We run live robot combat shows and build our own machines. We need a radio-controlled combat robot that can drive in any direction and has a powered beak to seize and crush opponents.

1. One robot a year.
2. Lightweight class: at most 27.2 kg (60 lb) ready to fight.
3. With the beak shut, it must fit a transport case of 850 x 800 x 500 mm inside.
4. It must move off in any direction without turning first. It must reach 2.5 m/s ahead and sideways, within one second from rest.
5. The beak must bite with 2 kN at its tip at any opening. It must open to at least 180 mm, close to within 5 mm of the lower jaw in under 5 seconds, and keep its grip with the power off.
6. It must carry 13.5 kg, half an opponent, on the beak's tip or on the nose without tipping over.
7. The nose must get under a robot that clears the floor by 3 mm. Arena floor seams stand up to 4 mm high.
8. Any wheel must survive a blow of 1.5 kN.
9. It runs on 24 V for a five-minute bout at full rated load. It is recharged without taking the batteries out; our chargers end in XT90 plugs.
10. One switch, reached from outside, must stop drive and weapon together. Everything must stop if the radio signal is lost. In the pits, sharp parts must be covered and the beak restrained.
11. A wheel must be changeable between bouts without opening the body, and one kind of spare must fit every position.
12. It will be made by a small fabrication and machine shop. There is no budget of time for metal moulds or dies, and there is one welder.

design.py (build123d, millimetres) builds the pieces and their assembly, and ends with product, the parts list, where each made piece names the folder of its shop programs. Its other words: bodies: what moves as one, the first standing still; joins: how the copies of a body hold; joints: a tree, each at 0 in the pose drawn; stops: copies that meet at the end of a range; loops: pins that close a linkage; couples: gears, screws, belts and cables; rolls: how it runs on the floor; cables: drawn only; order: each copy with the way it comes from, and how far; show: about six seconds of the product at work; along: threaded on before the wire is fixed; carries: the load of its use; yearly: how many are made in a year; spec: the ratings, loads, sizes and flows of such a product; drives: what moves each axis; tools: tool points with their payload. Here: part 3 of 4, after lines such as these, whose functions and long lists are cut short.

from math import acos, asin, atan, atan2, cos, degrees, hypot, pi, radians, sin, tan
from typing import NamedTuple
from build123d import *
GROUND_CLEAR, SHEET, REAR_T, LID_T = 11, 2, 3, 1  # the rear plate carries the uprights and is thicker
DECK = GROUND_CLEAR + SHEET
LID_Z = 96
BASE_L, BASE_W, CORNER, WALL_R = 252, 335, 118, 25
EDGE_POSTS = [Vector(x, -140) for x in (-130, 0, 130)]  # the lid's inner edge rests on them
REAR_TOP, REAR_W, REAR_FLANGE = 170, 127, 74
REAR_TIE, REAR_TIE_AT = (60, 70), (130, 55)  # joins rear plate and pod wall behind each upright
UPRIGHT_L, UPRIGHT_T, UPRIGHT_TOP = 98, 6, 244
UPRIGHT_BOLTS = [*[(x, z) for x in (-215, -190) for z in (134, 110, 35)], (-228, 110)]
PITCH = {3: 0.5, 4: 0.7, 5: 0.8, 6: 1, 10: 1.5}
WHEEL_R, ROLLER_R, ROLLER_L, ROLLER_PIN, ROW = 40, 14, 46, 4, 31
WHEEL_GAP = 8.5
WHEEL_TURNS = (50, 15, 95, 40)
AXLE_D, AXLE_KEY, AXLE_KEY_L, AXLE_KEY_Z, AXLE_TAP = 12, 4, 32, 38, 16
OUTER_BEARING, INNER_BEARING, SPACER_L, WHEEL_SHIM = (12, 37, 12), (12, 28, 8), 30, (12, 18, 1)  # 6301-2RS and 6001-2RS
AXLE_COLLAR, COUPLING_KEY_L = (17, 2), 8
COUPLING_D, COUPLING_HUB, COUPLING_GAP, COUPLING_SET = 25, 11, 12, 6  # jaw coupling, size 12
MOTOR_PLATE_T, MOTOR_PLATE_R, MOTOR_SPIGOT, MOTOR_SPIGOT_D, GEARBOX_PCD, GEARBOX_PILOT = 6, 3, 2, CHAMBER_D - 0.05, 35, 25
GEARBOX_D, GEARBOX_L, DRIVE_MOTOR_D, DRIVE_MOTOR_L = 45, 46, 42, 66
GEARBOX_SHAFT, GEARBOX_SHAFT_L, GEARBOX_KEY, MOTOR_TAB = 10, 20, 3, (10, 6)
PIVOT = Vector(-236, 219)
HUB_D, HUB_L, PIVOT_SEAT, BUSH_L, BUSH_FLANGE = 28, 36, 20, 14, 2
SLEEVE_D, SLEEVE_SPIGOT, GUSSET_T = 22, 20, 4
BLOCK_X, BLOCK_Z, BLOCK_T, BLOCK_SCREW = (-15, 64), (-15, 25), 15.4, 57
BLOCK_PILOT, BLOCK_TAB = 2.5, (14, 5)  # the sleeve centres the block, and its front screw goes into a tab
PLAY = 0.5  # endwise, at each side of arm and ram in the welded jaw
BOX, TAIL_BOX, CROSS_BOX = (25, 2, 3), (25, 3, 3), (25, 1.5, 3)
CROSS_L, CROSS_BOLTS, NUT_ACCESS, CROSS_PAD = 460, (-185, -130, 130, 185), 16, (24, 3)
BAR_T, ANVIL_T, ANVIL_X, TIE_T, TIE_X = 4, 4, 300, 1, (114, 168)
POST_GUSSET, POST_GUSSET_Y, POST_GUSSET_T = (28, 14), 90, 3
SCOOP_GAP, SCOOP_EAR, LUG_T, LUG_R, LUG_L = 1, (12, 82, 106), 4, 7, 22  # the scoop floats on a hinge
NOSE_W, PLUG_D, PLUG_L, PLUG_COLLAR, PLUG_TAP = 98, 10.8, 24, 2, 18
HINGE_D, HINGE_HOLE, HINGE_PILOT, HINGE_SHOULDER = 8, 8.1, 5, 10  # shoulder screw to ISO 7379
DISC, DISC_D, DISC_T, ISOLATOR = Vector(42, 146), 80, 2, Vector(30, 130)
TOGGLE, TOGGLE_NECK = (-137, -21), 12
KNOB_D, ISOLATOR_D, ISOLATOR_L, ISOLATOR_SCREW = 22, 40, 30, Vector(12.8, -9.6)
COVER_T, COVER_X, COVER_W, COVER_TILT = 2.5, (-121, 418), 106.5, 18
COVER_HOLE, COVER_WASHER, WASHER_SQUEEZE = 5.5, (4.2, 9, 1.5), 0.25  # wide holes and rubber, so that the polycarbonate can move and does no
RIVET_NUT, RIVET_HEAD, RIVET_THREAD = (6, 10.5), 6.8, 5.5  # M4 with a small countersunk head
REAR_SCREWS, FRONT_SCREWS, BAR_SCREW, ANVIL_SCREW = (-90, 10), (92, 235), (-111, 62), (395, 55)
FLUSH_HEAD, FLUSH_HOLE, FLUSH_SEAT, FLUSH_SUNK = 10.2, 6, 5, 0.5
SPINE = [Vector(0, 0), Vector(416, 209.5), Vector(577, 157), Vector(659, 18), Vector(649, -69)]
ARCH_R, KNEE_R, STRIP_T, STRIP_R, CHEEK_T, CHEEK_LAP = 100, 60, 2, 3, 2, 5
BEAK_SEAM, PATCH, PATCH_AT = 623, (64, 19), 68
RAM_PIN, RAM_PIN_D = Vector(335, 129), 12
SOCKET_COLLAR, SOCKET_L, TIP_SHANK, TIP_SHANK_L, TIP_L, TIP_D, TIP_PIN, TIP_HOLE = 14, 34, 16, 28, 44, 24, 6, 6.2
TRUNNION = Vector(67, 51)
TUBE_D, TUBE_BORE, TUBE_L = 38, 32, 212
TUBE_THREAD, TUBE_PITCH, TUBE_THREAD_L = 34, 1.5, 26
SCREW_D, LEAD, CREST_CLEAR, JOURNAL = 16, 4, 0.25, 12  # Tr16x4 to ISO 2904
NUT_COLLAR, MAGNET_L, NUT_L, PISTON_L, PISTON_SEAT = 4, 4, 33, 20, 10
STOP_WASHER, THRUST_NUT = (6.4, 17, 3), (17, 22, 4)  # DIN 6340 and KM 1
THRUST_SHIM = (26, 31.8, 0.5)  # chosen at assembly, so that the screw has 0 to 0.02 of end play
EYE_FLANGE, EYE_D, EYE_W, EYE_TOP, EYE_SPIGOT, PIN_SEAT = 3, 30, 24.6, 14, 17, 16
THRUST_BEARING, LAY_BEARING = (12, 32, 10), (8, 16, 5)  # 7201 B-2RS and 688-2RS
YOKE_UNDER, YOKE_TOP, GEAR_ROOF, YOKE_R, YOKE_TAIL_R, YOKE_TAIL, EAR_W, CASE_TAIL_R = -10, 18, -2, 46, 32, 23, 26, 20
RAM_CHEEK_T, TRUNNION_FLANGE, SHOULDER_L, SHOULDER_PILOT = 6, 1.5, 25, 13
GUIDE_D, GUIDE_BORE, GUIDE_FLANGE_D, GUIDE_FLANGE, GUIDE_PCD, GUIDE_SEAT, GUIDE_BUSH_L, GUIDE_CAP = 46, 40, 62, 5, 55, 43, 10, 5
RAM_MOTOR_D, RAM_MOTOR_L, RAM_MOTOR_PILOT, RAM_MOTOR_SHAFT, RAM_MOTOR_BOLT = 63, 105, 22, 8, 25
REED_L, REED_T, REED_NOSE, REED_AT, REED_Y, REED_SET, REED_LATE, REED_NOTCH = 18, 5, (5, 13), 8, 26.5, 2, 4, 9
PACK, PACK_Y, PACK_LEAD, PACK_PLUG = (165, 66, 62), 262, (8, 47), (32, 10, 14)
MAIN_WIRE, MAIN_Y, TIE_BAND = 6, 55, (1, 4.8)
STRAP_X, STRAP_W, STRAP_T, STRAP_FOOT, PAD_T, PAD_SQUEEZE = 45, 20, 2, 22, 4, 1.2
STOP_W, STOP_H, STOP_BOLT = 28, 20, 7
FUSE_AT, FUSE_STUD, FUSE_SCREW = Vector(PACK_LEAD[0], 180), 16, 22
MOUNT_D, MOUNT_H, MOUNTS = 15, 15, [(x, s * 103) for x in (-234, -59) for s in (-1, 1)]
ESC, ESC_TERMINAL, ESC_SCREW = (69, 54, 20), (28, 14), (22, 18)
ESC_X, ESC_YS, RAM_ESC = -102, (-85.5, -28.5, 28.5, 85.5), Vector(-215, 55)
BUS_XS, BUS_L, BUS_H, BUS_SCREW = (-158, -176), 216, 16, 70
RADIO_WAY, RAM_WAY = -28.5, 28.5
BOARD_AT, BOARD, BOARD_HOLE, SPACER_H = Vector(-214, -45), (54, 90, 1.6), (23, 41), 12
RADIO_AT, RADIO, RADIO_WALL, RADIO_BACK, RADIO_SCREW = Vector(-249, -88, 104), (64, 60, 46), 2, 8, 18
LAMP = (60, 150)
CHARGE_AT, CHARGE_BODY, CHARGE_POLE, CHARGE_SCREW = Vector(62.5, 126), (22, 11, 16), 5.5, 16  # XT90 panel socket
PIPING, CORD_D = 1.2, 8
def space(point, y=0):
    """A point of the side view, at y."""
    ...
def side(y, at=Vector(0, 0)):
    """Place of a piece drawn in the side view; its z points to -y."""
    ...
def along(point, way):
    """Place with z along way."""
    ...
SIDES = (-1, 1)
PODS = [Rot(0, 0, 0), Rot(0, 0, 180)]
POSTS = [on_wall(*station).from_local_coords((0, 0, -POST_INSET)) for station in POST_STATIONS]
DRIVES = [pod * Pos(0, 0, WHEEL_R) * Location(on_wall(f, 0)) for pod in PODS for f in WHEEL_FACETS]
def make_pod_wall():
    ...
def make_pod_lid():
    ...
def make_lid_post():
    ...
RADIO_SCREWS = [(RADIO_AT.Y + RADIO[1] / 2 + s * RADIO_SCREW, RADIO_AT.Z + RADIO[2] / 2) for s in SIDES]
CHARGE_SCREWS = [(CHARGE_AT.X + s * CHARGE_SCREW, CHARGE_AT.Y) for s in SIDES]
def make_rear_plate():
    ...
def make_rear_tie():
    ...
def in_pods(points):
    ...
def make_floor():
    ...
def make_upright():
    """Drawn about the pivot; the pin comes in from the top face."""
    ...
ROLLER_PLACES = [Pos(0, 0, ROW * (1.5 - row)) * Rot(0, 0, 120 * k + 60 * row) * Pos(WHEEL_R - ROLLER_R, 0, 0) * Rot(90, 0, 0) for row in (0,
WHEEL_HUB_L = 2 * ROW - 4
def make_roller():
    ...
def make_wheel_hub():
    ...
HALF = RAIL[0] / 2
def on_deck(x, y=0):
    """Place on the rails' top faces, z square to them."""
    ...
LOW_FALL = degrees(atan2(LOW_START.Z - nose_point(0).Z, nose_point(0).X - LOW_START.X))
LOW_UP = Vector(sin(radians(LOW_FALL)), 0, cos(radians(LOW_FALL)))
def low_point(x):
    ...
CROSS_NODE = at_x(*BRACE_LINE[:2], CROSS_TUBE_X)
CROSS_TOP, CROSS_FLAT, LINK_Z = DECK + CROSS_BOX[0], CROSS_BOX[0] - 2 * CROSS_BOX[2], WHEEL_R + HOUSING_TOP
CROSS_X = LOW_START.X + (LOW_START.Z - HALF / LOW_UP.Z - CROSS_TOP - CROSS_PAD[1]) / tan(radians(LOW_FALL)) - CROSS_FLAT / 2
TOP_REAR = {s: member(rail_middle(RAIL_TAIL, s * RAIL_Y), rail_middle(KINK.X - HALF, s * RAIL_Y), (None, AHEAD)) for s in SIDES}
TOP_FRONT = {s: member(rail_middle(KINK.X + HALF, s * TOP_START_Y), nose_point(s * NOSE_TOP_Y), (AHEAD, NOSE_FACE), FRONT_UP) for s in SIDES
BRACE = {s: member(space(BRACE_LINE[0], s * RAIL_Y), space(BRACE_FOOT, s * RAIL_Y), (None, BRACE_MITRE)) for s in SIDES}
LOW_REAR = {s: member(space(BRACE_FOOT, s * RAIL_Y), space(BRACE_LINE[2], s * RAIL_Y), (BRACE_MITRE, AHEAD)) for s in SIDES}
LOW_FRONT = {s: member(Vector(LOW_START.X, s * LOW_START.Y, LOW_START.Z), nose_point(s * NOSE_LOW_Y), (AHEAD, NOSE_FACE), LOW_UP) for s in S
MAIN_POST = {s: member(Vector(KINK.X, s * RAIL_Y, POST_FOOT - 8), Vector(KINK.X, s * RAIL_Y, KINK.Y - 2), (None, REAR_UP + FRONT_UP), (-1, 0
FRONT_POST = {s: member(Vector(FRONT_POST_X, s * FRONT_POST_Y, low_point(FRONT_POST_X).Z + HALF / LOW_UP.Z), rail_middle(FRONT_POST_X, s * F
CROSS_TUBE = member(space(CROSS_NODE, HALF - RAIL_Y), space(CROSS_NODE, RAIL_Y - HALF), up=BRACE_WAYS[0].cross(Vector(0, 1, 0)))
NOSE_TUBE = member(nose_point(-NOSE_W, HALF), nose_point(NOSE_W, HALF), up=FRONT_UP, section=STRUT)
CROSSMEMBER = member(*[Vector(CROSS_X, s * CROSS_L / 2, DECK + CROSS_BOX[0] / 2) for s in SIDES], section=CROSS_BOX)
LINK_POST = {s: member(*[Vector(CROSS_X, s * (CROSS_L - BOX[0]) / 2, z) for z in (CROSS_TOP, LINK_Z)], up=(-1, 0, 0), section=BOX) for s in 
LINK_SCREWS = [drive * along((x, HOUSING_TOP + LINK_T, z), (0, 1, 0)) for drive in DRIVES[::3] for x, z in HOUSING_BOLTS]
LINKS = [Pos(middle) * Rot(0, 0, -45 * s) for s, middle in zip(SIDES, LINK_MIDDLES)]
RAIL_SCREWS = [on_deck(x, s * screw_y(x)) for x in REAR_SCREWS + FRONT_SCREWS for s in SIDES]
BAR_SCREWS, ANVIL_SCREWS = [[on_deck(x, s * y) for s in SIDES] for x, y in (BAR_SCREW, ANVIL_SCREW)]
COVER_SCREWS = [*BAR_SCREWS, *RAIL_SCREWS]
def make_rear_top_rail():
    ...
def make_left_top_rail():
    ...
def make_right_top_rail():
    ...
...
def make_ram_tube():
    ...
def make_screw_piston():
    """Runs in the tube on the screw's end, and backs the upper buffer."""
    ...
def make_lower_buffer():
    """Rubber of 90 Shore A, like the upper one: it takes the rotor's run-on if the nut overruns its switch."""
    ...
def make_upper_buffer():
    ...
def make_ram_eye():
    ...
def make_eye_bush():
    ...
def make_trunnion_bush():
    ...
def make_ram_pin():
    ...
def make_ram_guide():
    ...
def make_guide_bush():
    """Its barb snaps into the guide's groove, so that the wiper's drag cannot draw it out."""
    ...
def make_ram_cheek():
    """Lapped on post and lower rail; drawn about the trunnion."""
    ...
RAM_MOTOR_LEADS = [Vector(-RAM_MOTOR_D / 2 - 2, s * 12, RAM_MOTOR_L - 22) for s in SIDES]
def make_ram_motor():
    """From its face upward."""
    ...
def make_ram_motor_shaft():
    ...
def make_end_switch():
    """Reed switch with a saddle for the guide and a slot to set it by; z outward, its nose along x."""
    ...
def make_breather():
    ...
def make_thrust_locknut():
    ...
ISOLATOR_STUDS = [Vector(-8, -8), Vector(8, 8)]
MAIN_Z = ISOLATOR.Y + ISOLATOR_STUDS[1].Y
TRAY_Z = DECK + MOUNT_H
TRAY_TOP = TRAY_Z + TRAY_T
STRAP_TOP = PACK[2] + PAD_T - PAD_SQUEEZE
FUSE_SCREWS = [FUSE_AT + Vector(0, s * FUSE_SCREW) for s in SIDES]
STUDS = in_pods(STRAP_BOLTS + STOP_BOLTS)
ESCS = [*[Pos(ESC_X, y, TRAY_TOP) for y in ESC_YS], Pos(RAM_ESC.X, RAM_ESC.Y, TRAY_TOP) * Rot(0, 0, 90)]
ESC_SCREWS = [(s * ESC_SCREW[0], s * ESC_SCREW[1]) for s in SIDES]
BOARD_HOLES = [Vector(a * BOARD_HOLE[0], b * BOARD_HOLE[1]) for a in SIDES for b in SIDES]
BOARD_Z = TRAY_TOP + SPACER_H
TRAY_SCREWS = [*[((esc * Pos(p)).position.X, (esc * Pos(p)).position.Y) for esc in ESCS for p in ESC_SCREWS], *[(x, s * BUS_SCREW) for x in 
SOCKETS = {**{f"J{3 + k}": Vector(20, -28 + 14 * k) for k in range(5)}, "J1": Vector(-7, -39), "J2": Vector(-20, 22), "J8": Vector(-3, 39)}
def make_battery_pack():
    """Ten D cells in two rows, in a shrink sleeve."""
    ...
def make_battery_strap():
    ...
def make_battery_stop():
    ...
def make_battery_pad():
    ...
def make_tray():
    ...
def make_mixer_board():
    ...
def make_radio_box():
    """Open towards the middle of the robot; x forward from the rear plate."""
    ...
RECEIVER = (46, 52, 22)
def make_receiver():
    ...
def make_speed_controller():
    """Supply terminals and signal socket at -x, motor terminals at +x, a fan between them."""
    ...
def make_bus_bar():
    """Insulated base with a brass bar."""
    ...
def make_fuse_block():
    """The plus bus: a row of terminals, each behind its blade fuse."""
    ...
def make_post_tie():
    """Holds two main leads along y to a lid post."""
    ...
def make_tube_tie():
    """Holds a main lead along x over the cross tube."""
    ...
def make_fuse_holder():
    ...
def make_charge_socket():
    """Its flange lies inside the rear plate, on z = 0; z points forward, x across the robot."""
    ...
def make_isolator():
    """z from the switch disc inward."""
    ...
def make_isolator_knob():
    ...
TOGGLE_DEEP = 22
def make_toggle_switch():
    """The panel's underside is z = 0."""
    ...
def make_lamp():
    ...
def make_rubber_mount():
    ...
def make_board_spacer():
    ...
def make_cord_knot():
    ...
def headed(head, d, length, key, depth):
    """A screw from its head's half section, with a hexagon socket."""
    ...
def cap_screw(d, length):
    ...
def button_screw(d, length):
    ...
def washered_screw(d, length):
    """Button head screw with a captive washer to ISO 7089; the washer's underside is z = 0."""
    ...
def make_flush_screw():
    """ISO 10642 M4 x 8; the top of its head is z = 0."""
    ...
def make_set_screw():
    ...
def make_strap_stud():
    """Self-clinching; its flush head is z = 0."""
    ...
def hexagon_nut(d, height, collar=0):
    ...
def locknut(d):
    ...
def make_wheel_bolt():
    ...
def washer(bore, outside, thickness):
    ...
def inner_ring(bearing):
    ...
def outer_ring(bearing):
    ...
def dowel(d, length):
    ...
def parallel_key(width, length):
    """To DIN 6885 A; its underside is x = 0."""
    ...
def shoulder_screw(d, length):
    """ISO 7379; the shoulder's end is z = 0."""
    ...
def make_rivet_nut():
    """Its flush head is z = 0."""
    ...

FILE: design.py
def make_e_clip():
    with BuildPart() as clip:
        add(washer(PIN_GROOVE[2], 18.5, 1.1))
        Box(10, 7.6, 3, align=(Align.MIN, Align.CENTER, Align.CENTER), mode=Mode.SUBTRACT)
    return clip.part


def make_wiper():
    with BuildPart() as ring:
        Torus(TUBE_D / 2 + 1, 1)
    return ring.part


# ---------------------------------------------------------------- places

UP, DOWN = (0, 0, 1), (0, 0, -1)
WHEELS = [drive * Rot(0, 0, turn) for drive, turn in zip(DRIVES, WHEEL_TURNS)]
WHEEL_NAMES = ["front right wheel", "rear right wheel", "rear left wheel", "front left wheel"]
ROLLERS = [wheel * Pos(0, 0, WHEEL_GAP) * roller for wheel in WHEELS for roller in ROLLER_PLACES]
GEARBOX_SHAFTS = [wheel * Rot(0, 0, 90) for wheel in WHEELS]
COUPLING_HUBS = [hub for wheel, shaft in zip(WHEELS, GEARBOX_SHAFTS) for hub in (wheel * under(0, 0, COUPLING_FRONT), shaft * Pos(0, 0, COUPLING_REAR))]
LAYSHAFT, ROTOR = RAM * Pos(LAY_X, 0, 0) * Rot(0, 0, LAY_TURN), RAM * Pos(MOTOR_X, 0, YOKE_TOP) * Rot(0, 0, MOTOR_TURN)
RAM_MOTOR = RAM * Pos(MOTOR_X, 0, YOKE_TOP)
UPPER_PIN = side(-ARM_HALF - 2 * CHEEK_T, PIVOT + RAM_PIN)
TOGGLE_PLACE = on_deck(*TOGGLE) * Pos(0, 0, -BAR_T)
ISOLATOR_PLACE = side(GUSSET_Y, ISOLATOR)
LAMP_PLACE = along((REAR_T + 1 - BASE_L, *LAMP), (-1, 0, 0))
CHARGE_PLACE = Location(Plane.YZ.offset(REAR_T - BASE_L)) * Pos(CHARGE_AT)
RECEIVER_PLACE = Pos(RADIO_AT + Vector((RADIO[0] + RADIO_BACK - RADIO_WALL) / 2, RADIO_WALL + RECEIVER[1] / 2, RADIO_WALL))
KNOT = on_deck(356, 28) * Pos(0, 0, 14.6) * Rot(0, 0, -8)
ON_WASHER = Pos(0, 0, COVER_T + COVER_WASHER[2] - WASHER_SQUEEZE)
BLOCK_YS = [-GUSSET_Y - GUSSET_T, GUSSET_Y + GUSSET_T + BLOCK_T]
beneath = lambda point: under(*tuple(point)[:2], GROUND_CLEAR)
pair = lambda inner, thickness, at: [side(-inner, at), side(inner + thickness, at)]

if __name__ == "__main__":
    wall, lid, post, upright, hub, roller = make_pod_wall(), make_pod_lid(), make_lid_post(), make_upright(), make_wheel_hub(), make_roller()
    block, motor_plate, axle, sleeve, gearmotor, gearmotor_shaft = make_bearing_block(), make_motor_plate(), make_axle(), make_axle_sleeve(), make_gearmotor(), make_gearmotor_shaft()
    controller, strap, pad, pack = make_speed_controller(), make_battery_strap(), make_battery_pad(), make_battery_pack()
    copies = lambda piece, places: [place * piece for place in places]
    assembly = Compound(children=[
        Pos(0, 0, GROUND_CLEAR) * make_floor(),  # Floor-1
        *copies(wall, [pod * Pos(0, 0, DECK) for pod in PODS]),  # Pod wall
        Pos(0, 0, DECK) * make_rear_plate(),  # Rear plate-1
        *copies(make_rear_tie(), [Location(Plane.YZ.offset(-BASE_L - SHEET)) * Pos(s * REAR_TIE_AT[0], REAR_TIE_AT[1]) for s in SIDES]),  # Rear tie
        *copies(post, [Pos(x, y, DECK) for x, y, _ in in_pods(POSTS) + in_pods(EDGE_POSTS)]),  # Lid post
        *copies(button_screw(4, 12), map(beneath, in_pods(POSTS) + in_pods(EDGE_POSTS))),  # Post screw
        *copies(lid, [pod * Pos(0, 0, LID_Z) for pod in PODS]),  # Pod lid
        *copies(cap_screw(4, 10), [Pos(x, y, LID_Z + LID_T) for x, y, _ in in_pods(POSTS)]),  # Lid screw
        *copies(upright, pair(REAR_W, UPRIGHT_T, PIVOT)),  # Upright
        *copies(button_screw(5, 16), [along((x, s * PIN_HALF, z), (0, s, 0)) for s in SIDES for x, z in UPRIGHT_BOLTS]),  # Upright screw
        *copies(locknut(5), [along((x, s * (REAR_W - REAR_T), z), (0, -s, 0)) for s in SIDES for x, z in UPRIGHT_BOLTS]),  # Upright nut

        *copies(block, DRIVES),  # Bearing block
        *copies(button_screw(6, 12), HOUSING_SCREWS),  # Bearing block screw
        *copies(button_screw(5, 12), [d * Pos(p) for d in DRIVES for p in PLATE_BOLTS]),  # Wall screw
        *copies(outer_ring(INNER_BEARING), [d * Pos(0, 0, INNER_BEARING_Z) for d in DRIVES]),  # Axle bearing outer ring
        *copies(outer_ring(OUTER_BEARING), [d * Pos(0, 0, OUTER_BEARING_Z) for d in DRIVES]),  # Wheel bearing outer ring
        *copies(inner_ring(INNER_BEARING), [d * Pos(0, 0, INNER_BEARING_Z) for d in DRIVES]),  # Axle bearing inner ring
        *copies(inner_ring(OUTER_BEARING), [d * Pos(0, 0, OUTER_BEARING_Z) for d in DRIVES]),  # Wheel bearing inner ring
        *copies(axle, WHEELS),  # Axle
        *copies(sleeve, [d * Pos(0, 0, INNER_LAND) for d in DRIVES]),  # Axle sleeve
        *copies(washer(*WHEEL_SHIM), [d * Pos(0, 0, BOSS_END) for d in DRIVES]),  # Wheel shim
        *copies(parallel_key(GEARBOX_KEY, COUPLING_KEY_L), [w * Pos(GEARBOX_SHAFT / 2 - KEY_DEPTH[GEARBOX_KEY], 0, COUPLING_KEY_Z) for w in WHEELS]),  # Coupling key
        *copies(make_coupling_hub(), COUPLING_HUBS),  # Coupling hub
        *copies(make_set_screw(), [place * along((-COUPLING_SEAT / 2 - 6, 0, COUPLING_SET), (-1, 0, 0)) for place in COUPLING_HUBS]),  # Coupling screw
        *copies(make_coupling_spider(), [w * Pos(0, 0, AXLE_BACK - COUPLING_GAP) for w in WHEELS]),  # Coupling spider
        *copies(motor_plate, [d * Pos(0, 0, GEARBOX_Z) for d in DRIVES]),  # Motor plate
        *copies(cap_screw(4, 14), [d * under(x, y, GEARBOX_Z) for d in DRIVES for x, y in PLATE_BOLTS]),  # Motor plate screw
        *copies(gearmotor, [d * Pos(0, 0, GEARBOX_Z) for d in DRIVES]),  # Drive gearmotor
        *copies(gearmotor_shaft, [w * Pos(0, 0, GEARBOX_Z) for w in GEARBOX_SHAFTS]),  # Drive gearmotor shaft
        *copies(cap_screw(5, 16), [d * Pos(p.X, p.Y, HOUSING_REAR + MOTOR_SPIGOT) for d in DRIVES for p in GEARBOX_BOLTS]),  # Gearbox screw
        *copies(parallel_key(AXLE_KEY, AXLE_KEY_L), [w * Pos(AXLE_D / 2 - KEY_DEPTH[AXLE_KEY], 0, AXLE_KEY_Z) for w in WHEELS]),  # Wheel key
        *copies(hub, [w * Pos(0, 0, WHEEL_GAP) for w in WHEELS]),  # Wheel hub
        *copies(roller, ROLLERS),  # Wheel roller

        *copies(washer(6.4, 18, 1.6), [w * Pos(0, 0, WHEEL_GAP + WHEEL_HUB_L) for w in WHEELS]),  # Wheel washer
        *copies(make_wheel_bolt(), [w * Pos(0, 0, WHEEL_GAP + WHEEL_HUB_L + 1.6) for w in WHEELS]),  # Wheel bolt

        *copies(make_rear_top_rail(), [m.place for m in TOP_REAR.values()]),  # Rear top rail
        TOP_FRONT[-1].place * make_right_top_rail(),  # Right top rail-1
        TOP_FRONT[1].place * make_left_top_rail(),  # Left top rail-1
        *copies(make_brace(), [m.place for m in BRACE.values()]),  # Brace
        *copies(make_rear_lower_rail(), [m.place for m in LOW_REAR.values()]),  # Rear lower rail
        LOW_FRONT[-1].place * make_right_lower_rail(),  # Right lower rail-1
        LOW_FRONT[1].place * make_left_lower_rail(),  # Left lower rail-1
        *copies(make_main_post(), [m.place for m in MAIN_POST.values()]),  # Main post
        *copies(make_front_post(), [m.place for m in FRONT_POST.values()]),  # Front post
        CROSS_TUBE.place * make_cross_tube(),  # Cross tube-1
        NOSE_TUBE.place * make_nose_tube(),  # Nose tube-1
        CROSSMEMBER.place * make_crossmember(),  # Crossmember-1
        *copies(button_screw(6, 16), [beneath((CROSS_X, y)) for y in CROSS_BOLTS]),  # Crossmember screw
        *copies(locknut(6), [Pos(CROSS_X, y, DECK + CROSS_BOX[1]) for y in CROSS_BOLTS]),  # Crossmember nut
        *copies(make_crossmember_pad(), [Pos(CROSS_X, s * low_point(CROSS_X).Y, CROSS_TOP) for s in SIDES]),  # Crossmember pad
        *copies(make_link_post(), [m.place for m in LINK_POST.values()]),  # Link post
        *copies(make_link_plate(), LINKS),  # Link plate
        *copies(button_screw(6, 12), LINK_SCREWS),  # Link screw
        *copies(make_post_gusset(), pair(POST_GUSSET_Y, POST_GUSSET_T, POST_HEEL)),  # Post gusset
        *copies(make_pivot_gusset(), pair(GUSSET_Y, GUSSET_T, PIVOT)),  # Pivot gusset
        *copies(make_pivot_sleeve(), [along(space(PIVOT, s * GUSSET_Y), (0, -s, 0)) for s in SIDES]),  # Pivot sleeve
        *copies(make_ram_cheek(), pair(CHEEK_Y, RAM_CHEEK_T, TRUNNION)),  # Ram cheek
        *copies(make_trunnion_bush(), [along(space(TRUNNION, s * CHEEK_Y), (0, -s, 0)) for s in SIDES]),  # Trunnion bush
        Pos(TIE_X[0], 0, low_point(TIE_X[0]).Z + HALF / LOW_UP.Z) * Rot(0, LOW_FALL, 0) * make_tie_plate(),  # Tie plate-1
        on_deck(BAR_SCREW[0]) * Pos(0, 0, -BAR_T) * make_cover_bar(),  # Cover bar-1
        on_deck(ANVIL_SCREW[0]) * Pos(0, 0, -ANVIL_T) * make_anvil_plate(),  # Anvil plate-1
        side(GUSSET_Y + DISC_T, DISC) * make_switch_disc(),  # Switch disc-1
        *copies(make_hinge_plug(), PLUGS),  # Hinge plug
        SCOOP_PLACE * make_scoop(),  # Scoop-1
        *copies(make_scoop_lug(), [SCOOP_PLACE * place for place in pair(NOSE_W + PLUG_COLLAR + PLAY, LUG_T, SCOOP_HINGE)]),  # Scoop lug
        *copies(shoulder_screw(HINGE_D, HINGE_SHOULDER), [plug * Pos(0, 0, PLUG_COLLAR - HINGE_PILOT) for plug in PLUGS]),  # Hinge screw
        *copies(make_pivot_block(), [side(y, PIVOT) for y in BLOCK_YS]),  # Pivot block
        *copies(make_block_tab(), [Pos(space(PIVOT + Vector(BLOCK_SCREW, BLOCK_Z[0] - BLOCK_TAB[1]), y - BLOCK_T / 2)) * turn for y, turn in zip(BLOCK_YS, PODS[::-1])]),  # Block tab
        *copies(button_screw(5, 45), [Pos(space(PIVOT + Vector(BLOCK_SCREW, BLOCK_Z[1]), y - BLOCK_T / 2)) for y in BLOCK_YS]),  # Pivot block screw
        *copies(button_screw(5, 20), [Pos(space(PIVOT, y - BLOCK_T / 2)) * Pos(0, 0, PIN_HALF_PROFILE[0][0] / 2 + 20) for y in BLOCK_YS]),  # Pin lock screw
        side(0, PIVOT) * make_pivot_pin(),  # Pivot pin-1
        *copies(make_spring_clip(), [side(s * CLIP_AT, PIVOT) for s in SIDES]),  # Spring clip
        *copies(make_rivet_nut(), RAIL_SCREWS),  # Rivet nut
        COVER_PLACE * make_centre_cover(),  # Centre cover-1
        *copies(washer(*COVER_WASHER), [place * Pos(0, 0, COVER_T) for place in COVER_SCREWS]),  # Cover washer
        *copies(button_screw(4, 14), [place * ON_WASHER for place in RAIL_SCREWS]),  # Cover screw
        *copies(button_screw(4, 8), [place * ON_WASHER for place in BAR_SCREWS]),  # Cover end screw
        *copies(make_flush_screw(), [place * Pos(0, 0, COVER_T - FLUSH_SUNK) for place in ANVIL_SCREWS]),  # Anvil screw

        SPINE_TUBES[0].place * make_tail_tube(),  # Tail tube-1
        SPINE_TUBES[1].place * make_neck_tube(),  # Neck tube-1
        SPINE_TUBES[2].place * make_brow_tube(),  # Brow tube-1
        SPINE_TUBES[3].place * make_beak_tube(),  # Beak tube-1
        side(ARM_HALF, PIVOT) * make_rear_belly_strip(),  # Rear belly strip-1
        side(ARM_HALF, PIVOT) * make_front_belly_strip(),  # Front belly strip-1
        *copies(make_arm_cheek(), pair(ARM_HALF, CHEEK_T, PIVOT)),  # Arm cheek
        *copies(make_beak_plate(), pair(ARM_HALF, CHEEK_T, PIVOT)),  # Beak plate
        *copies(make_doubler(), pair(ARM_HALF + CHEEK_T, CHEEK_T, PIVOT + RAM_PIN)),  # Doubler
        *copies(make_tail_patch(), [place * Rot(0, 0, degrees(atan2(SPINE[1].Y, SPINE[1].X))) * Pos(PATCH_AT, 0) for place in pair(ARM_HALF, CHEEK_T, PIVOT)]),  # Tail patch
        side(0, PIVOT) * make_arm_hub(),  # Arm hub-1
        *copies(make_pivot_bush(), [along(space(PIVOT, s * HUB_L / 2), (0, s, 0)) for s in SIDES]),  # Pivot bush
        SOCKET_PLACE * make_tip_socket(),  # Tip socket-1
        TIP_PLACE * make_tip(),  # Tip-1
        SOCKET_PLACE * Pos(0, 12, SOCKET_COLLAR / 2) * Rot(90, 0, 0) * dowel(TIP_PIN, 24),  # Tip pin-1
        UPPER_PIN * make_ram_pin(),  # Ram pin-1
        UPPER_PIN * Pos(0, 0, PIN_GROOVE[1] - 1.125) * Rot(0, 0, -90) * make_e_clip(),  # Ram pin clip-1

        RAM * make_ram_yoke(),  # Ram yoke-1
        RAM * make_gearcase(),  # Gearcase-1
        *copies(cap_screw(4, 20), [RAM * under(x, y, CASE_UNDER) for x, y in CASE_BOLTS]),  # Gearcase screw
        *copies(dowel(4, 12), [RAM * Pos(p.X, p.Y, YOKE_UNDER - 6) for p in CASE_DOWELS]),  # Gearcase dowel
        *copies(shoulder_screw(RAM_PIN_D, SHOULDER_L), [RAM * along((0, s * (EAR_Y - SHOULDER_PILOT), 0), (0, s, 0)) for s in SIDES]),  # Trunnion screw
        RAM_MOTOR * make_ram_motor(),  # Ram motor-1
        ROTOR * make_ram_motor_shaft(),  # Ram motor shaft-1
        *copies(cap_screw(5, 20), [RAM * under(x, y, YOKE_UNDER + MOTOR_SINK) for x, y in RAM_MOTOR_BOLTS]),  # Ram motor screw
        ROTOR * Pos(0, 0, PINION_Z) * make_motor_pinion(),  # Motor pinion-1
        LAYSHAFT * make_layshaft(),  # Layshaft-1
        LAYSHAFT * Pos(0, 0, LAY_FACE[1]) * make_layshaft_wheel(),  # Layshaft wheel-1
        LAYSHAFT * Pos(LAY_WHEEL.bore / 2 - KEY_DEPTH[LAY_WHEEL.key], 0, LAY_KEY_Z) * parallel_key(LAY_WHEEL.key, LAY_KEY_L),  # Layshaft key-1
        *copies(outer_ring(LAY_BEARING), [LAYSHAFT * Pos(0, 0, z) for z in (LAY_TOP, LAY_ENDS[0])]),  # Layshaft bearing outer ring
        *copies(inner_ring(LAY_BEARING), [LAYSHAFT * Pos(0, 0, z) for z in (LAY_TOP, LAY_ENDS[0])]),  # Layshaft bearing inner ring
        RAM * make_ram_screw(),  # Ram screw-1
        RAM * Pos(0, 0, CASE_FLOOR) * make_screw_gear(),  # Screw gear-1
        RAM * Pos(JOURNAL / 2 - KEY_DEPTH[BULL_GEAR.key], 0, SCREW_KEY_Z) * parallel_key(BULL_GEAR.key, SCREW_KEY_L),  # Screw key-1
        *copies(outer_ring(THRUST_BEARING), [RAM * Pos(0, 0, z) for z in (GEAR_ROOF, LOWER_THRUST_Z)]),  # Thrust bearing outer ring
        *copies(inner_ring(THRUST_BEARING), [RAM * Pos(0, 0, z) for z in (GEAR_ROOF, LOWER_THRUST_Z)]),  # Thrust bearing inner ring
        RAM * under(0, 0, LOWER_THRUST_Z) * make_thrust_locknut(),  # Thrust locknut-1
        RAM * Pos(0, 0, LOWER_THRUST_Z - THRUST_SHIM[2]) * washer(*THRUST_SHIM),  # Thrust shim-1
        RAM * Pos(0, 0, GUIDE_FLOOR) * make_lower_buffer(),  # Lower buffer-1
        RAM * Pos(0, 0, BUFFER_Z) * make_upper_buffer(),  # Upper buffer-1
        RAM * Pos(0, 0, PISTON_Z) * make_screw_piston(),  # Screw piston-1
        RAM * Pos(0, 0, PISTON_Z + PISTON_L) * washer(*STOP_WASHER),  # Piston washer-1
        RAM * Pos(0, 0, PISTON_Z + PISTON_L + STOP_WASHER[2]) * cap_screw(6, 12),  # Piston screw-1
        RAM * Pos(0, 0, NUT_Z) * make_ram_nut(),  # Ram nut-1
        RAM * Pos(0, 0, NUT_Z + NUT_COLLAR) * washer(TUBE_THREAD + 0.2, TUBE_D - 0.4, MAGNET_L),  # Magnet ring-1
        RAM * Pos(0, 0, TUBE_Z) * make_ram_tube(),  # Ram tube-1
        RAM * Pos(0, 0, EYE_Z) * make_ram_eye(),  # Ram eye-1
        side(0, PIVOT + RAM_PIN) * make_eye_bush(),  # Eye bush-1
        RAM * make_ram_guide(),  # Ram guide-1
        *copies(cap_screw(4, 12), [RAM * Pos(p.X, p.Y, YOKE_TOP + GUIDE_FLANGE) for p in GUIDE_BOLTS]),  # Guide screw
        RAM * Pos(0, 0, GUIDE_TOP) * make_guide_bush(),  # Guide bush-1
        RAM * Pos(0, 0, GUIDE_TOP + sum(WIPER_GROOVE[:2]) / 2) * make_wiper(),  # Wiper-1
        *copies(make_end_switch(), [RAM * p for p in REED_SEATS]),  # End switch
        *copies(button_screw(3, 8), [RAM * p * Pos(0, 0, REED_T) for p in REED_SEATS]),  # End switch screw
        RAM * BREATHER * make_breather(),  # Breather-1

        *copies(pack, [pod * Pos(0, -PACK_Y, DECK) for pod in PODS]),  # Battery pack
        *copies(pad, [pod * Pos(s * STRAP_X, -PACK_Y, DECK + STRAP_TOP - PAD_T) for pod in PODS for s in SIDES]),  # Battery pad
        *copies(strap, [pod * Location(Plane.YZ.offset(s * STRAP_X - STRAP_W / 2)) * Pos(-PACK_Y, DECK) for pod in PODS for s in SIDES]),  # Battery strap
        *copies(make_battery_stop(), [pod * Pos(0, -PACK_Y, DECK) * end * side(STOP_W / 2) for pod in PODS for end in PODS]),  # Battery stop
        *copies(make_strap_stud(), [Pos(x, y, GROUND_CLEAR) for x, y, _ in STUDS]),  # Strap stud
        *copies(locknut(4), [Pos(x, y, DECK + STRAP_T) for x, y, _ in STUDS]),  # Strap nut
        *copies(make_fuse_holder(), [pod * Pos(FUSE_AT.X, FUSE_AT.Y, DECK) for pod in PODS]),  # Main fuse
        *copies(button_screw(4, 8), map(beneath, in_pods(FUSE_SCREWS))),  # Fuse screw
        CHARGE_PLACE * make_charge_socket(),  # Charge socket-1
        *copies(button_screw(3, 8), [along((-BASE_L, *p), (-1, 0, 0)) for p in CHARGE_SCREWS]),  # Charge socket screw
        *copies(make_rubber_mount(), [Pos(x, y, DECK) for x, y in MOUNTS]),  # Rubber mount
        *copies(button_screw(4, 6), map(beneath, MOUNTS)),  # Mount screw
        *copies(washered_screw(4, 8), [Pos(x, y, TRAY_TOP) for x, y in MOUNTS]),  # Tray mount screw
        Pos(0, 0, TRAY_Z) * make_tray(),  # Tray-1
        *copies(controller, ESCS[:4]),  # Drive controller
        ESCS[4] * controller,  # Ram controller-1
        Pos(BUS_XS[0], 0, TRAY_TOP) * make_fuse_block(),  # Fuse block-1
        Pos(BUS_XS[1], 0, TRAY_TOP) * make_bus_bar(),  # Bus bar-1
        *copies(make_board_spacer(), [Pos(BOARD_AT + p) * Pos(0, 0, TRAY_TOP) for p in BOARD_HOLES]),  # Board spacer
        *copies(washered_screw(3, 8), [under(x, y, TRAY_Z) for x, y in TRAY_SCREWS]),  # Tray screw
        Pos(BOARD_AT.X, BOARD_AT.Y, BOARD_Z) * make_mixer_board(),  # Mixer board-1
        *copies(button_screw(3, 6), [Pos(BOARD_AT + p) * Pos(0, 0, BOARD_Z + BOARD[2]) for p in BOARD_HOLES]),  # Board screw
        Pos(RADIO_AT) * make_radio_box(),  # Radio box-1
        *copies(headed([(5.5, 0), (5.5, 1.4), (3.6, 2.4)], 2.9, 9.5, 1.5, 1), [along((-BASE_L, *p), (-1, 0, 0)) for p in RADIO_SCREWS]),  # Radio box screw
        RECEIVER_PLACE * make_receiver(),  # Receiver-1
        LAMP_PLACE * make_lamp(),  # Power lamp-1
        TOGGLE_PLACE * make_toggle_switch(),  # Radio switch-1
        TOGGLE_PLACE * Pos(0, 0, BAR_T) * hexagon_nut(TOGGLE_NECK, 6),  # Radio switch nut-1
        ISOLATOR_PLACE * make_isolator(),  # Main isolator-1
        ISOLATOR_PLACE * make_isolator_knob(),  # Main isolator knob-1
        *copies(button_screw(4, 8), [ISOLATOR_PLACE * under(s * ISOLATOR_SCREW.X, s * ISOLATOR_SCREW.Y, -DISC_T) for s in SIDES]),  # Isolator screw
        *copies(make_post_tie(), [pod * Pos(EDGE_POSTS[1]) * Pos(0, 0, DECK + PACK_LEAD[1]) for pod in PODS]),  # Post cable tie
        *copies(make_tube_tie(), [Pos(space(CROSS_NODE, s * MAIN_Y)) for s in SIDES]),  # Tube cable tie

        SOCKET_PLACE * make_tennis_ball(),  # Tennis ball-1
        SCOOP_PLACE * make_scoop_guard(),  # Scoop guard-1
        KNOT * make_cord_knot(),  # Cord knot-1
    ])


# ---------------------------------------------------------------- wiring

def spot(place, x=0, y=0, z=0):
    return (place * Pos(x, y, z)).position


def heading(place, way=UP):
    return list(spot(place, *way) - place.position)


def lead(d, colour, corners, bodies=("base", "base")):
    """A wire along straights with rounded corners; its first and last straight belong to the two bodies."""
    corners = [Vector(p) for p in corners]
    ways = [(b - a).normalized() for a, b in zip(corners, corners[1:])]
    through = [[bodies[0], corners[0], ways[0]]]
    for k, (corner, u, v) in enumerate(zip(corners[1:], ways, ways[1:])):
        reach = 3.4 * d * tan(radians(u.get_angle(v)) / 2)
        through += [[bodies[0] if k == 0 else "base", corner - u * reach, u], [bodies[1] if k == len(ways) - 2 else "base", corner + v * reach, v]]
    return {"d": d, "finish": f"{colour} rubber", "through": [*through, [bodies[1], corners[-1], ways[-1]]]}


def at_height(point, z):
    return Vector(point.X, point.Y, z)


def arch(d, colour, start, end, z, *over):
    """A wire that leaves two terminals upward."""
    return lead(d, colour, [start, at_height(start, z), *[(x, y, z) for x, y in over], at_height(end, z), end])


def terminal(esc, end, pole):
    """end -1: supply, 1: motor; pole 1: plus, -1: minus, 0: signal."""
    return spot(ESCS[esc], end * ESC_TERMINAL[0], pole * ESC_TERMINAL[1], ESC[2] + 4)


def bus(pole, y):
    return Vector(BUS_XS[pole < 0], y, TRAY_TOP + BUS_H)


def socket(name, dx=0, dy=0):
    return Vector(BOARD_AT.X + SOCKETS[name].X + dx, BOARD_AT.Y + SOCKETS[name].Y + dy, BOARD_Z + BOARD[2])


def pack_lead(s, x, y):
    """A pack's terminal on side s, and the corner straight in front of it."""
    return [(x, s * (PACK_Y - PACK[1] / 2 - PACK_PLUG[1]), DECK + PACK_LEAD[1]), (x, s * y, DECK + PACK_LEAD[1])]


def motor_lead(wheel, esc, pole):
    s, front = (1 if ESC_YS[esc] > 0 else -1), DRIVES[wheel].position.X > 0
    tab = lambda out: spot(DRIVES[wheel], s * pole * (MOTOR_TAB[0] + 3) * (1 if front else -1) * s, 0, GEARBOX_Z - GEARBOX_L - DRIVE_MOTOR_L - MOTOR_TAB[1] - out)
    end, inner = terminal(esc, 1, pole), pole * s < 0
    if front:
        riser = Vector(-46 - 2 * inner, s * (30 if inner else 56))
        way = [tab(12), (8 - 8 * inner, s * (112 - 16 * inner), WHEEL_R), (-30 - 6 * inner, s * (84 - 14 * inner), WHEEL_R), at_height(riser, WHEEL_R), at_height(riser, 88)]
    else:
        way = [tab(22), at_height(tab(22), 82)]
    return lead(4, POLE[pole], [tab(0), *way, at_height(end, Vector(way[-1]).Z), end])


POLE = {1: "red", -1: "black"}
isolator_stud = lambda k, out=0: spot(ISOLATOR_PLACE, ISOLATOR_STUDS[k].X, ISOLATOR_STUDS[k].Y, ISOLATOR_L + out)
fuse_stud = lambda s, end, z=DECK + 22: Vector(s * FUSE_AT.X, s * (FUSE_AT.Y + end * FUSE_STUD), z)
charge_pole = lambda pole: spot(CHARGE_PLACE, pole * CHARGE_POLE, 0, CHARGE_BODY[2])
toggle_tab = lambda s, out=0: spot(TOGGLE_PLACE, 0, s * 9, -TOGGLE_DEEP - out)
motor_gland = lambda k, out=0: spot(RAM_MOTOR, RAM_MOTOR_LEADS[k].X - out, RAM_MOTOR_LEADS[k].Y, RAM_MOTOR_LEADS[k].Z)
reed = lambda k, out=0, back=0: spot(RAM, -back, GUIDE_D / 2 + 3, REED_Z[k] - (2 * k - 1) * (REED_L / 2 + out))
radio = lambda x, out=0: spot(RECEIVER_PLACE, x, RECEIVER[1] / 2 + out, 11)

# 24 V rail: two 12 V 6 Ah packs in series, 140 A peak, 10 mm2, each with a 100 A fuse at its plus plug: minus bus, right pack, its fuse, left pack, its fuse, main isolator, fuse block.
#   The isolator cuts all five drives. The charge socket lies across both packs, behind their fuses and ahead of the isolator, so they are charged in place with the robot off.
#   Four drive controllers (4 mm2 in and out), each to its wheel's gearmotor. Each gives 30 A, the peak torque, for one second and then holds the current to 10 A;
#   a 15 A self-resetting breaker backs it up. Each brakes by shorting its motor and feeds its own fan.
#   Ram controller (30 A fuse, 6 mm2) to the ram motor; it is set to cut out at 21 A, the rated pull, and the rotor's run-on then gives the peak.
#   A 2 A fuse feeds the power lamp, which is lit whenever the isolator is on, and the radio switch.
# 5 V rail, 50 mA: radio switch, the mixer's fuse and regulator (J1). It feeds the receiver (J2).
# Signals: receiver to J2; J3 to J6 to the drive controllers, J7 to the ram controller; both end switches, normally closed, to the one plug of J8. The controllers stop when their pulses do.
WIRES = [
    *[lead(MAIN_WIRE, "red", [*pack_lead(s, s * PACK_LEAD[0], FUSE_AT.Y + FUSE_STUD), fuse_stud(s, 1)]) for s in SIDES],
    lead(MAIN_WIRE, "red", [fuse_stud(1, -1), fuse_stud(1, -1, DECK + PACK_LEAD[1]), pack_lead(1, PACK_LEAD[0], isolator_stud(0, 26).Y)[1], isolator_stud(0, 26), isolator_stud(0)]),
    lead(MAIN_WIRE, "red", [isolator_stud(1), (isolator_stud(1).X, MAIN_Y, MAIN_Z), at_height(bus(1, MAIN_Y), MAIN_Z), bus(1, MAIN_Y)]),
    lead(MAIN_WIRE, "red", [fuse_stud(-1, -1), fuse_stud(-1, -1, DECK + PACK_LEAD[1]), pack_lead(-1, -PACK_LEAD[0], 125)[1], (-58, -70, 50), (-58, 70, 50), *pack_lead(1, -PACK_LEAD[0], 125)[::-1]]),
    lead(MAIN_WIRE, "red", [charge_pole(1), (-45, charge_pole(1).Y, CHARGE_AT.Y), isolator_stud(0, -2.5) - Vector(24, 0, 0), isolator_stud(0, -2.5) - Vector(4, 0, 0)]),
    lead(MAIN_WIRE, "black", [charge_pole(-1), at_height(bus(-1, charge_pole(-1).Y), CHARGE_AT.Y), bus(-1, charge_pole(-1).Y)]),
    lead(MAIN_WIRE, "black", [*pack_lead(-1, PACK_LEAD[0], MAIN_Y), (PACK_LEAD[0], -MAIN_Y, MAIN_Z), at_height(bus(-1, -MAIN_Y), MAIN_Z), bus(-1, -MAIN_Y)]),

    *[arch(4, POLE[p], bus(p, terminal(k, -1, p).Y), terminal(k, -1, p), 80 - 6 * p) for k in range(4) for p in POLE],
    *[arch(5, POLE[p], bus(p, RAM_WAY if p > 0 else 3), terminal(4, -1, p), 92 + 4 * p) for p in POLE],
    *[motor_lead(wheel, esc, p) for wheel, esc in ((1, 0), (0, 1), (3, 2), (2, 3)) for p in POLE],
    *[lead(5, POLE[p], [terminal(4, 1, p), at_height(terminal(4, 1, p), 150 + 4 * p), (-150, 30 + 22 * p, 160), (-105, 14 * p, 136), motor_gland(p > 0, 26), motor_gland(p > 0)], ("base", "ram case")) for p in POLE],
    lead(2, "red", [bus(1, RADIO_WAY), at_height(bus(1, RADIO_WAY), 130), toggle_tab(1, 25), toggle_tab(1)]),
    lead(3, "red", [toggle_tab(-1), toggle_tab(-1, 16), (-185, -52, 160), (-205, -62, 200), (-232, -76, 198), (-236, -96, 160), (-224, -100, 80), at_height(socket("J1", -2), 72), socket("J1", -2)]),
    arch(2, "black", bus(-1, -88), socket("J1", 2), 66),
    *[lead(2.4, colour, [socket(f"J{3 + k}"), at_height(socket(f"J{3 + k}"), 96), (-165, socket(f"J{3 + k}").Y, 96), (-128, ESC_YS[k] * 0.7 - 12, 140 + 5 * k), (-92, ESC_YS[k] * 0.8 - 4, 128 + 5 * k), at_height(terminal(k, -1, 0), 95), terminal(k, -1, 0)])
      for k, colour in enumerate(("white", "#e06a70", "white", "yellow"))],
    arch(2.4, "white", socket("J7"), terminal(4, -1, 0), 76),
    *[lead(d, colour, [radio(x, 2), radio(x, 26), at_height(radio(x, 26), 78), at_height(socket("J2", 0, y), 66), socket("J2", 0, y)])
      for d, colour, x, y in ((2.4, "white", -13, -2.5), (1.4, "red", -8, 3.75), (1.4, "black", -5, 6.25))],
    lead(1.5, "white", [radio(10), radio(10, 18), at_height(radio(10, 18), 165), (-222, -78, 182), (-226, -78, 204)]),
    *[lead(2.5, "grey", [reed(k), reed(k, 12), reed(k, 12, 22), (20, 42, 100 + 8 * k), (-30, 48, 90 + 4 * k), (-60, 4 * k, 94), (-150, 6 - 12 * k, 92), at_height(socket("J8", 2.5 * s), 86), socket("J8", 2.5 * s)], ("ram case", "base")) for k, s in enumerate(SIDES)],
    *[lead(1.2, POLE[p], [spot(LAMP_PLACE, 1.25 * p, 0, -4), spot(LAMP_PLACE, 1.25 * p, 0, -14), (-222, 2 * p, 116), at_height(bus(p, RADIO_WAY + 2), 108), bus(p, RADIO_WAY + 2)]) for p in POLE],
]
HOOK = space(PIVOT + Vector(390, 121), 6)
cord = lambda d, finish, *points: {"d": d, "finish": finish, "through": [[body, p, (Vector(points[min(k + 1, len(points) - 1)][1]) - Vector(points[max(k - 1, 0)][1])).normalized()] for k, (body, p) in enumerate(points)]}
CORDS = [
    cord(4, "steel", ("arm", HOOK), ("arm", (174, 9, 314))),
    cord(13, "black plastic", ("arm", (174, 9, 314)), ("arm", (192, 12, 292))),
    cord(CORD_D, "orange rubber", ("arm", (192, 12, 292)), ("base", (345, 38, 122)), ("base", (418, 24, 43)), ("base", (434, 19, 34))),
    cord(CORD_D, "orange rubber", ("base", spot(KNOT, -22)), ("base", (290, 68, 94)), ("base", (245, 104, 88))),
    cord(13, "black plastic", ("base", (245, 104, 88)), ("base", (220, 116, 92))),
    cord(4, "steel", ("base", (220, 116, 92)), ("base", (200, 120, 92)), ("base", (188, 112, 104))),
    cord(13, "black plastic", ("base", (107, -110, 92)), ("base", (86, -113, 100))),
    cord(4, "steel", ("base", (86, -113, 100)), ("base", (66, -113, 106)), ("base", (54, -104, 110))),
    cord(CORD_D, "orange rubber", ("base", (107, -110, 92)), ("base", (174, -112, 78)), ("base", (250, -110, 49)), ("base", (310, -108, 32)), ("base", (377, -101, 20))),
]


# ---------------------------------------------------------------- product

def named(piece, numbers):
    return [f"{piece}-{n}" for n in (range(1, numbers + 1) if isinstance(numbers, int) else numbers)]


def ones(*pieces):
    return [f"{piece}-1" for piece in pieces]


def share(piece, k, each):
    """The copies of a piece that belong to unit k."""
    return named(piece, range(k * each + 1, (k + 1) * each + 1))


def made(material, finish, *pieces, **more):
    return {piece: {"folder": piece.lower().replace(" ", "_"), "material": material, "finish": finish, **more} for piece in pieces}


def standard(name, *pieces, **more):
    return {piece: {"bought": name, **more} for piece in pieces}


def unit(name, finish, material, grams, threads=()):
    return {"bought": name, "finish": finish, "material": material, "grams": grams, **({"threads": list(threads)} if threads else {})}


def thread(d, start, end, at=(0, 0), male=False, pitch=None):
    return {"male": male, "d": d, "pitch": pitch or PITCH[d], "from": [*tuple(at)[:2], start], "to": [*tuple(at)[:2], end]}


BLUE, STEEL, BRIGHT, BLACK = "#1f66c8 paint", "#4a4844 steel", "aluminium", "blackened steel"
GEARMOTOR = "brushed motor 24 V 150 W, geared 16:1 to 470 rpm"
RAM_MOTOR_NAME = "brushed motor 24 V 400 W 4500 rpm"
WHEEL_NAME = "double-row omni wheel 80 mm with polyurethane rollers"
THRUST_NAME = "sealed angular-contact ball bearing 7201 B-2RS 12x32x10"
LARGE_NAME, SEALED_NAME, SMALL_NAME = "sealed ball bearing 6301-2RS 12x37x12", "sealed ball bearing 6001-2RS 12x28x8", "sealed ball bearing 688-2RS 8x16x5"
ISOLATOR_NAME = "battery isolator switch 48 V 150 A"
ESC_THREADS = [thread(3, 0, 7, p) for p in ESC_SCREWS]
BUS_THREADS = [thread(3, 0, 7, (0, s * BUS_SCREW)) for s in SIDES]

PIECES = {
    **made("aluminium 5052-H32", BLUE, "Floor", "Pod wall", "Rear plate", "Rear tie", "Pod lid"),
    **made("PC", BLUE, "Centre cover"),
    **made("aluminium 6061-T6", BLUE, "Upright"),
    **made("aluminium 5052-H32", BRIGHT, "Battery strap", "Battery stop"),
    **made("aluminium 6061-T6", BRIGHT, "Lid post", "Bearing block", "Motor plate", "Axle sleeve", "Ram yoke", "Gearcase", "Ram guide"),
    **made("structural steel S355", STEEL, "Rear top rail", "Right top rail", "Left top rail", "Brace", "Rear lower rail", "Right lower rail", "Left lower rail", "Main post", "Front post", "Cross tube", "Nose tube", "Crossmember",
           "Pivot gusset", "Pivot sleeve", "Ram cheek", "Tie plate", "Cover bar", "Anvil plate", "Crossmember pad", "Link post", "Link plate", "Post gusset", "Block tab", "Hinge plug", "Scoop lug"),
    **made("structural steel S355", "#77736a steel", "Switch disc", "Tail tube", "Neck tube", "Brow tube", "Beak tube", "Rear belly strip", "Front belly strip", "Arm cheek", "Beak plate", "Doubler", "Tail patch",
           "Arm hub", "Tip socket"),
    **made("wear steel 450 HB", STEEL, "Scoop"),
    **made("alloy steel 42CrMo4", "steel", "Axle", "Pivot pin", "Ram pin", "Tip"),
    **made("case-hardening steel 16MnCr5", "steel", "Motor pinion", "Layshaft", "Layshaft wheel", "Screw gear"),
    **made("alloy steel 42CrMo4", "steel", "Ram screw", threads=[thread(SCREW_D, SCREW_RELIEF[1], BUFFER_Z, male=True, pitch=LEAD), thread(JOURNAL, SCREW_FOOT, LOCK_RELIEF[0], male=True, pitch=1)]),
    **made("phosphor bronze", "bronze", "Pivot bush", "Trunnion bush", "Eye bush"),
    **made("phosphor bronze", "bronze", "Ram nut", threads=[thread(NUT_MAJOR, 0, NUT_L, pitch=LEAD), thread(TUBE_THREAD, NUT_RELIEF[1], NUT_L, male=True, pitch=TUBE_PITCH)]),
    **made("aluminium 6061-T6", "polished aluminium", "Ram tube", threads=[thread(TUBE_THREAD, 0, TUBE_THREAD_L, pitch=TUBE_PITCH), thread(TUBE_THREAD, TUBE_L - TUBE_THREAD_L, TUBE_L, pitch=TUBE_PITCH)]),
    **made("aluminium 7075-T6", "black anodised", "Ram eye", threads=[thread(TUBE_THREAD, -EYE_SPIGOT, EYE_RELIEF[0], male=True, pitch=TUBE_PITCH)]),
    **made("acetal (POM)", "light grey plastic", "Guide bush", "Screw piston"),
    **made("HDPE", "white plastic", "Pivot block"),
    **made("PETG", "white plastic", "Radio box"),
    **made("PC", "dark grey plastic", "Tray"),
    **made("foam", "black foam", "Battery pad"),
    **made("rubber NBR", "black rubber", "Lower buffer", "Upper buffer"),
    **made("FR4", "green", "Mixer board"),
    "Drive gearmotor": unit(GEARMOTOR, "steel", "steel", 620, [thread(5, 0, -10, p) for p in GEARBOX_BOLTS]),
    "Drive gearmotor shaft": unit(GEARMOTOR, "steel", "steel", 30),
    "Ram motor": unit(RAM_MOTOR_NAME, "dark grey paint", "steel", 1180, [thread(5, 0, 10, (0, s * RAM_MOTOR_BOLT)) for s in SIDES]),
    "Ram motor shaft": unit(RAM_MOTOR_NAME, "steel", "steel", 20),
    "Wheel hub": unit(WHEEL_NAME, "#b9bcc4 plastic", "PA6", 85),
    "Wheel roller": unit(WHEEL_NAME, "#78ad55 plastic", "polyurethane", 21),
    "Thrust bearing outer ring": unit(THRUST_NAME, "steel", "bearing steel 100Cr6", 25),
    "Thrust bearing inner ring": unit(THRUST_NAME, "steel", "bearing steel 100Cr6", 11),
    "Axle bearing outer ring": unit(SEALED_NAME, "steel", "bearing steel 100Cr6", 14),
    "Axle bearing inner ring": unit(SEALED_NAME, "steel", "bearing steel 100Cr6", 8),
    "Wheel bearing outer ring": unit(LARGE_NAME, "steel", "bearing steel 100Cr6", 40),
    "Wheel bearing inner ring": unit(LARGE_NAME, "steel", "bearing steel 100Cr6", 20),
    "Coupling hub": unit("jaw coupling hub size 12, bore 10 with keyway", BRIGHT, "aluminium", 14, [{**thread(3, 0, 0), "from": [-COUPLING_D / 2, 0, COUPLING_SET], "to": [-GEARBOX_SHAFT / 2, 0, COUPLING_SET]}]),
    "Coupling spider": unit("jaw coupling spider size 12, 98 Shore A, 9 N m", "red plastic", "polyurethane", 3),
    "Layshaft bearing outer ring": unit(SMALL_NAME, "steel", "bearing steel 100Cr6", 2.4),
    "Layshaft bearing inner ring": unit(SMALL_NAME, "steel", "bearing steel 100Cr6", 1.4),
    "Battery pack": unit("NiMH battery pack 12 V 6 Ah, ten D cells, with keyed 150 A plug", "dark grey plastic", "PVC", 1500),
    "Drive controller": unit("reversible speed controller 24 V 30 A with fan and timed current limit", "black plastic", "ABS", 110, ESC_THREADS),
    "Ram controller": unit("reversible speed controller 24 V 60 A with fan and current limit", "black plastic", "ABS", 115, ESC_THREADS),
    "Bus bar": unit("bus bar terminal strip 150 A with cover", "black plastic", "PA6", 75, BUS_THREADS),
    "Fuse block": unit("blade fuse block 150 A 32 V with cover, four 15 A self-resetting breakers, a 30 A and a 2 A fuse", "red plastic", "PA6", 105, BUS_THREADS),
    "Main fuse": unit("fuse holder with 100 A 32 V fuse", "black plastic", "PA6", 45, [thread(4, 0, 7, (0, s * FUSE_SCREW)) for s in SIDES]),
    "Charge socket": unit("XT90 panel socket 40 A with shrouded contacts", "yellow plastic", "PA6", 14, [thread(3, 0, 5, (s * CHARGE_SCREW, 0)) for s in SIDES]),
    "Main isolator": unit(ISOLATOR_NAME, "black plastic", "PA6", 80, [thread(4, 0, 8, ISOLATOR_SCREW * s) for s in SIDES]),
    "Main isolator knob": unit(ISOLATOR_NAME, "red plastic", "PA6", 6),
    "Radio switch": unit("toggle switch 28 V 10 A", "chrome", "brass", 22, [thread(TOGGLE_NECK, 0, 11, male=True, pitch=1)]),
    "Receiver": unit("six-channel radio receiver 5 V with failsafe", "black plastic", "ABS", 40),
    "End switch": unit("magnetic reed switch 30 V 0.25 A, normally closed, 3 mT, with slotted saddle", "#c9a46a plastic", "PA6", 4),
    "Magnet ring": unit("bonded NdFeB ring magnet 37.6 x 34.2 x 4, 0.68 T, axially magnetised", "dark grey plastic", "NdFeB", 4.6),
    "Rubber mount": unit("rubber bobbin mount 15 x 15, M4 female both ends", "black rubber", "rubber", 6, [thread(4, 0, 6), thread(4, MOUNT_H, MOUNT_H - 6)]),
    "Board spacer": unit("hexagon spacer M3 x 12", "brass", "brass", 2, [thread(3, 0, SPACER_H)]),
    "Trunnion screw": unit("ISO 7379 shoulder screw 12 x 25, M10", BLACK, "steel", 47, [thread(10, 0, -16, male=True)]),
    "Hinge screw": unit("ISO 7379 shoulder screw 8 x 10, M6", "zinc steel", "steel", 11, [thread(6, 0, -11, male=True)]),
    "Tray screw": unit("button head screw M3 x 8 with captive washer and nylon patch", "zinc steel", "steel", 0.7, [thread(3, 0, -7.5, male=True)]),
    "Tray mount screw": unit("button head screw M4 x 8 with captive washer and nylon patch", "zinc steel", "steel", 1.5, [thread(4, 0, -7.2, male=True)]),
    "Wheel key": unit("parallel key DIN 6885 A 4x4x32", "steel", "steel", 4),
    "Screw key": unit("parallel key DIN 6885 A 4x4x12", "steel", "steel", 1.4),
    "Layshaft key": unit("parallel key DIN 6885 A 3x3x8", "steel", "steel", 0.5),
    "Coupling key": unit("parallel key DIN 6885 A 3x3x8", "steel", "steel", 0.5),
    "Wheel washer": unit("ISO 7093 washer M6", "zinc steel", "steel", 3),
    "Piston washer": unit("DIN 6340 hardened washer M6", BLACK, "steel", 4.5),
    "Thrust locknut": unit("bearing locknut KM 1, M12 x 1", "steel", "steel", 6, [thread(JOURNAL, 0, THRUST_NUT[2], pitch=1)]),
    "Breather": unit("sintered bronze breather M3", "bronze", "sintered bronze", 1, [thread(3, 0, -3, male=True)]),
    "Rivet nut": unit("rivet nut M4, small countersunk head", "zinc steel", "steel", 1, [thread(4, RIVET_THREAD - RIVET_NUT[1], -RIVET_NUT[1])]),
    "Wheel shim": unit("DIN 988 shim 12 x 18 x 1", "steel", "steel", 1.1),
    "Thrust shim": unit("bearing shim 26 x 31.8, from a set of 0.3 to 0.7", "steel", "steel", 1),
    "Post cable tie": unit("cable tie 4.8 mm, tied in three loops", "black plastic", "PA6", 1),
    "Tube cable tie": unit("stand-off cable tie 4.8 mm", "black plastic", "PA6", 1.5),
    "Power lamp": unit("LED 5 mm 24 V 10 mA with built-in resistor", "red plastic", "PC", 0.3),
    "Cover washer": unit("EPDM washer 4.2 x 9 x 1.5", "black rubber", "rubber EPDM", 0.1),
    "Spring clip": {**unit("R-clip DIN 11024, 2 mm", "zinc steel", "spring steel", 3), "flexible": True},
    "Tennis ball": unit("tennis ball, cut open", "#e6f5b4 felt", "rubber", 54),
    "Scoop guard": unit("padded blade cover 275 mm with elastic hems", "#1c1e1e fabric", "foam", 45),
    "Cord knot": unit("shock cord 8 mm, knot", "orange rubber", "rubber", 12),
    **standard("ISO4762 M4x10", "Lid screw", finish=BLACK),
    **standard("ISO4762 M4x12", "Guide screw", finish=BLACK),
    **standard("ISO4762 M4x14", "Motor plate screw"),
    **standard("ISO4762 M4x20", "Gearcase screw"),
    **standard("ISO4762 M5x16", "Gearbox screw"),
    **standard("ISO4762 M5x20", "Ram motor screw"),
    **standard("ISO4762 M6x12", "Piston screw"),
    **standard("ISO7380 M3x6", "Board screw"),
    **standard("ISO7380 M3x8", "End switch screw", "Charge socket screw"),
    **standard("ISO7380 M4x6", "Mount screw"),
    **standard("ISO7380 M4x8", "Cover end screw", "Fuse screw", "Isolator screw"),
    **standard("ISO7380 M4x12", "Post screw"),
    **standard("ISO7380 M4x14", "Cover screw"),
    **standard("ISO7380 M5x12", "Wall screw"),
    **standard("ISO7380 M5x16", "Upright screw"),
    **standard("ISO7380 M5x20", "Pin lock screw"),
    **standard("ISO7380 M5x45", "Pivot block screw"),
    **standard("ISO7380 M6x12", "Bearing block screw", "Link screw"),
    **standard("ISO7380 M6x16", "Crossmember screw"),
    **standard("ISO10642 M4x8", "Anvil screw", finish=BLACK),
    **standard("ISO4026 M3x6", "Coupling screw"),
    **standard("STUD M4x12", "Strap stud"),
    **standard("ISO4017 M6x16", "Wheel bolt"),
    **standard("TAPPING 2.9x9.5", "Radio box screw"),
    **standard("ISO10511 M4", "Strap nut"),
    **standard("ISO7040 M5", "Upright nut"),
    **standard("ISO7040 M6", "Crossmember nut"),
    **standard("ISO4035 M12x1", "Radio switch nut"),
    **standard("ISO2338 4x12", "Gearcase dowel"),
    **standard("ISO2338 6x24", "Tip pin"),
    **standard("DIN6799 9", "Ram pin clip"),
    **standard("ORING 38x2", "Wiper"),
}

ARM_PLATES = [*named("Arm cheek", 2), *named("Beak plate", 2), *named("Doubler", 2), *named("Tail patch", 2)]
ARM_TUBES = ones("Tail tube", "Neck tube", "Brow tube", "Beak tube")
WHEEL_PIECES = ("Axle", "Axle sleeve", "Axle bearing inner ring", "Wheel bearing inner ring", "Coupling key", "Coupling spider", "Drive gearmotor shaft", "Wheel shim", "Wheel key", "Wheel hub", "Wheel washer", "Wheel bolt")
BODIES = {
    "base": ["Floor-1"],
    "arm": [*ARM_TUBES, *ARM_PLATES, *named("Pivot bush", 2), *ones("Rear belly strip", "Front belly strip", "Arm hub", "Tip socket", "Tip", "Tip pin", "Ram pin", "Ram pin clip")],
    "ram case": [*ones("Ram yoke", "Gearcase", "Thrust shim", "Lower buffer", "Ram motor", "Ram guide", "Guide bush", "Wiper", "Breather"), *named("Gearcase screw", 6), *named("Guide screw", 4),
                 *[c for piece in ("Gearcase dowel", "Trunnion screw", "Ram motor screw", "Layshaft bearing outer ring", "Thrust bearing outer ring", "End switch", "End switch screw") for c in named(piece, 2)]],
    "ram tube": ones("Ram tube", "Ram nut", "Magnet ring", "Ram eye", "Eye bush"),
    "ram screw": [*ones("Ram screw", "Screw gear", "Screw key", "Thrust locknut", "Upper buffer", "Screw piston", "Piston washer", "Piston screw"), *named("Thrust bearing inner ring", 2)],
    "layshaft": [*ones("Layshaft", "Layshaft wheel", "Layshaft key"), *named("Layshaft bearing inner ring", 2)],
    "ram rotor": ones("Ram motor shaft", "Motor pinion"),
    **{name: [*[f"{piece}-{k + 1}" for piece in WHEEL_PIECES], *share("Coupling hub", k, 2), *share("Coupling screw", k, 2)] for k, name in enumerate(WHEEL_NAMES)},
    **{f"roller {k + 1}": [f"Wheel roller-{k + 1}"] for k in range(len(ROLLERS))},
    "isolator knob": ["Main isolator knob-1"],
    "tip guard": ["Tennis ball-1"],
    "scoop": ["Scoop-1", *named("Scoop lug", 2)],
    "scoop guard": ["Scoop guard-1"],
}

HANDED = ((1, "Right"), (2, "Left"))
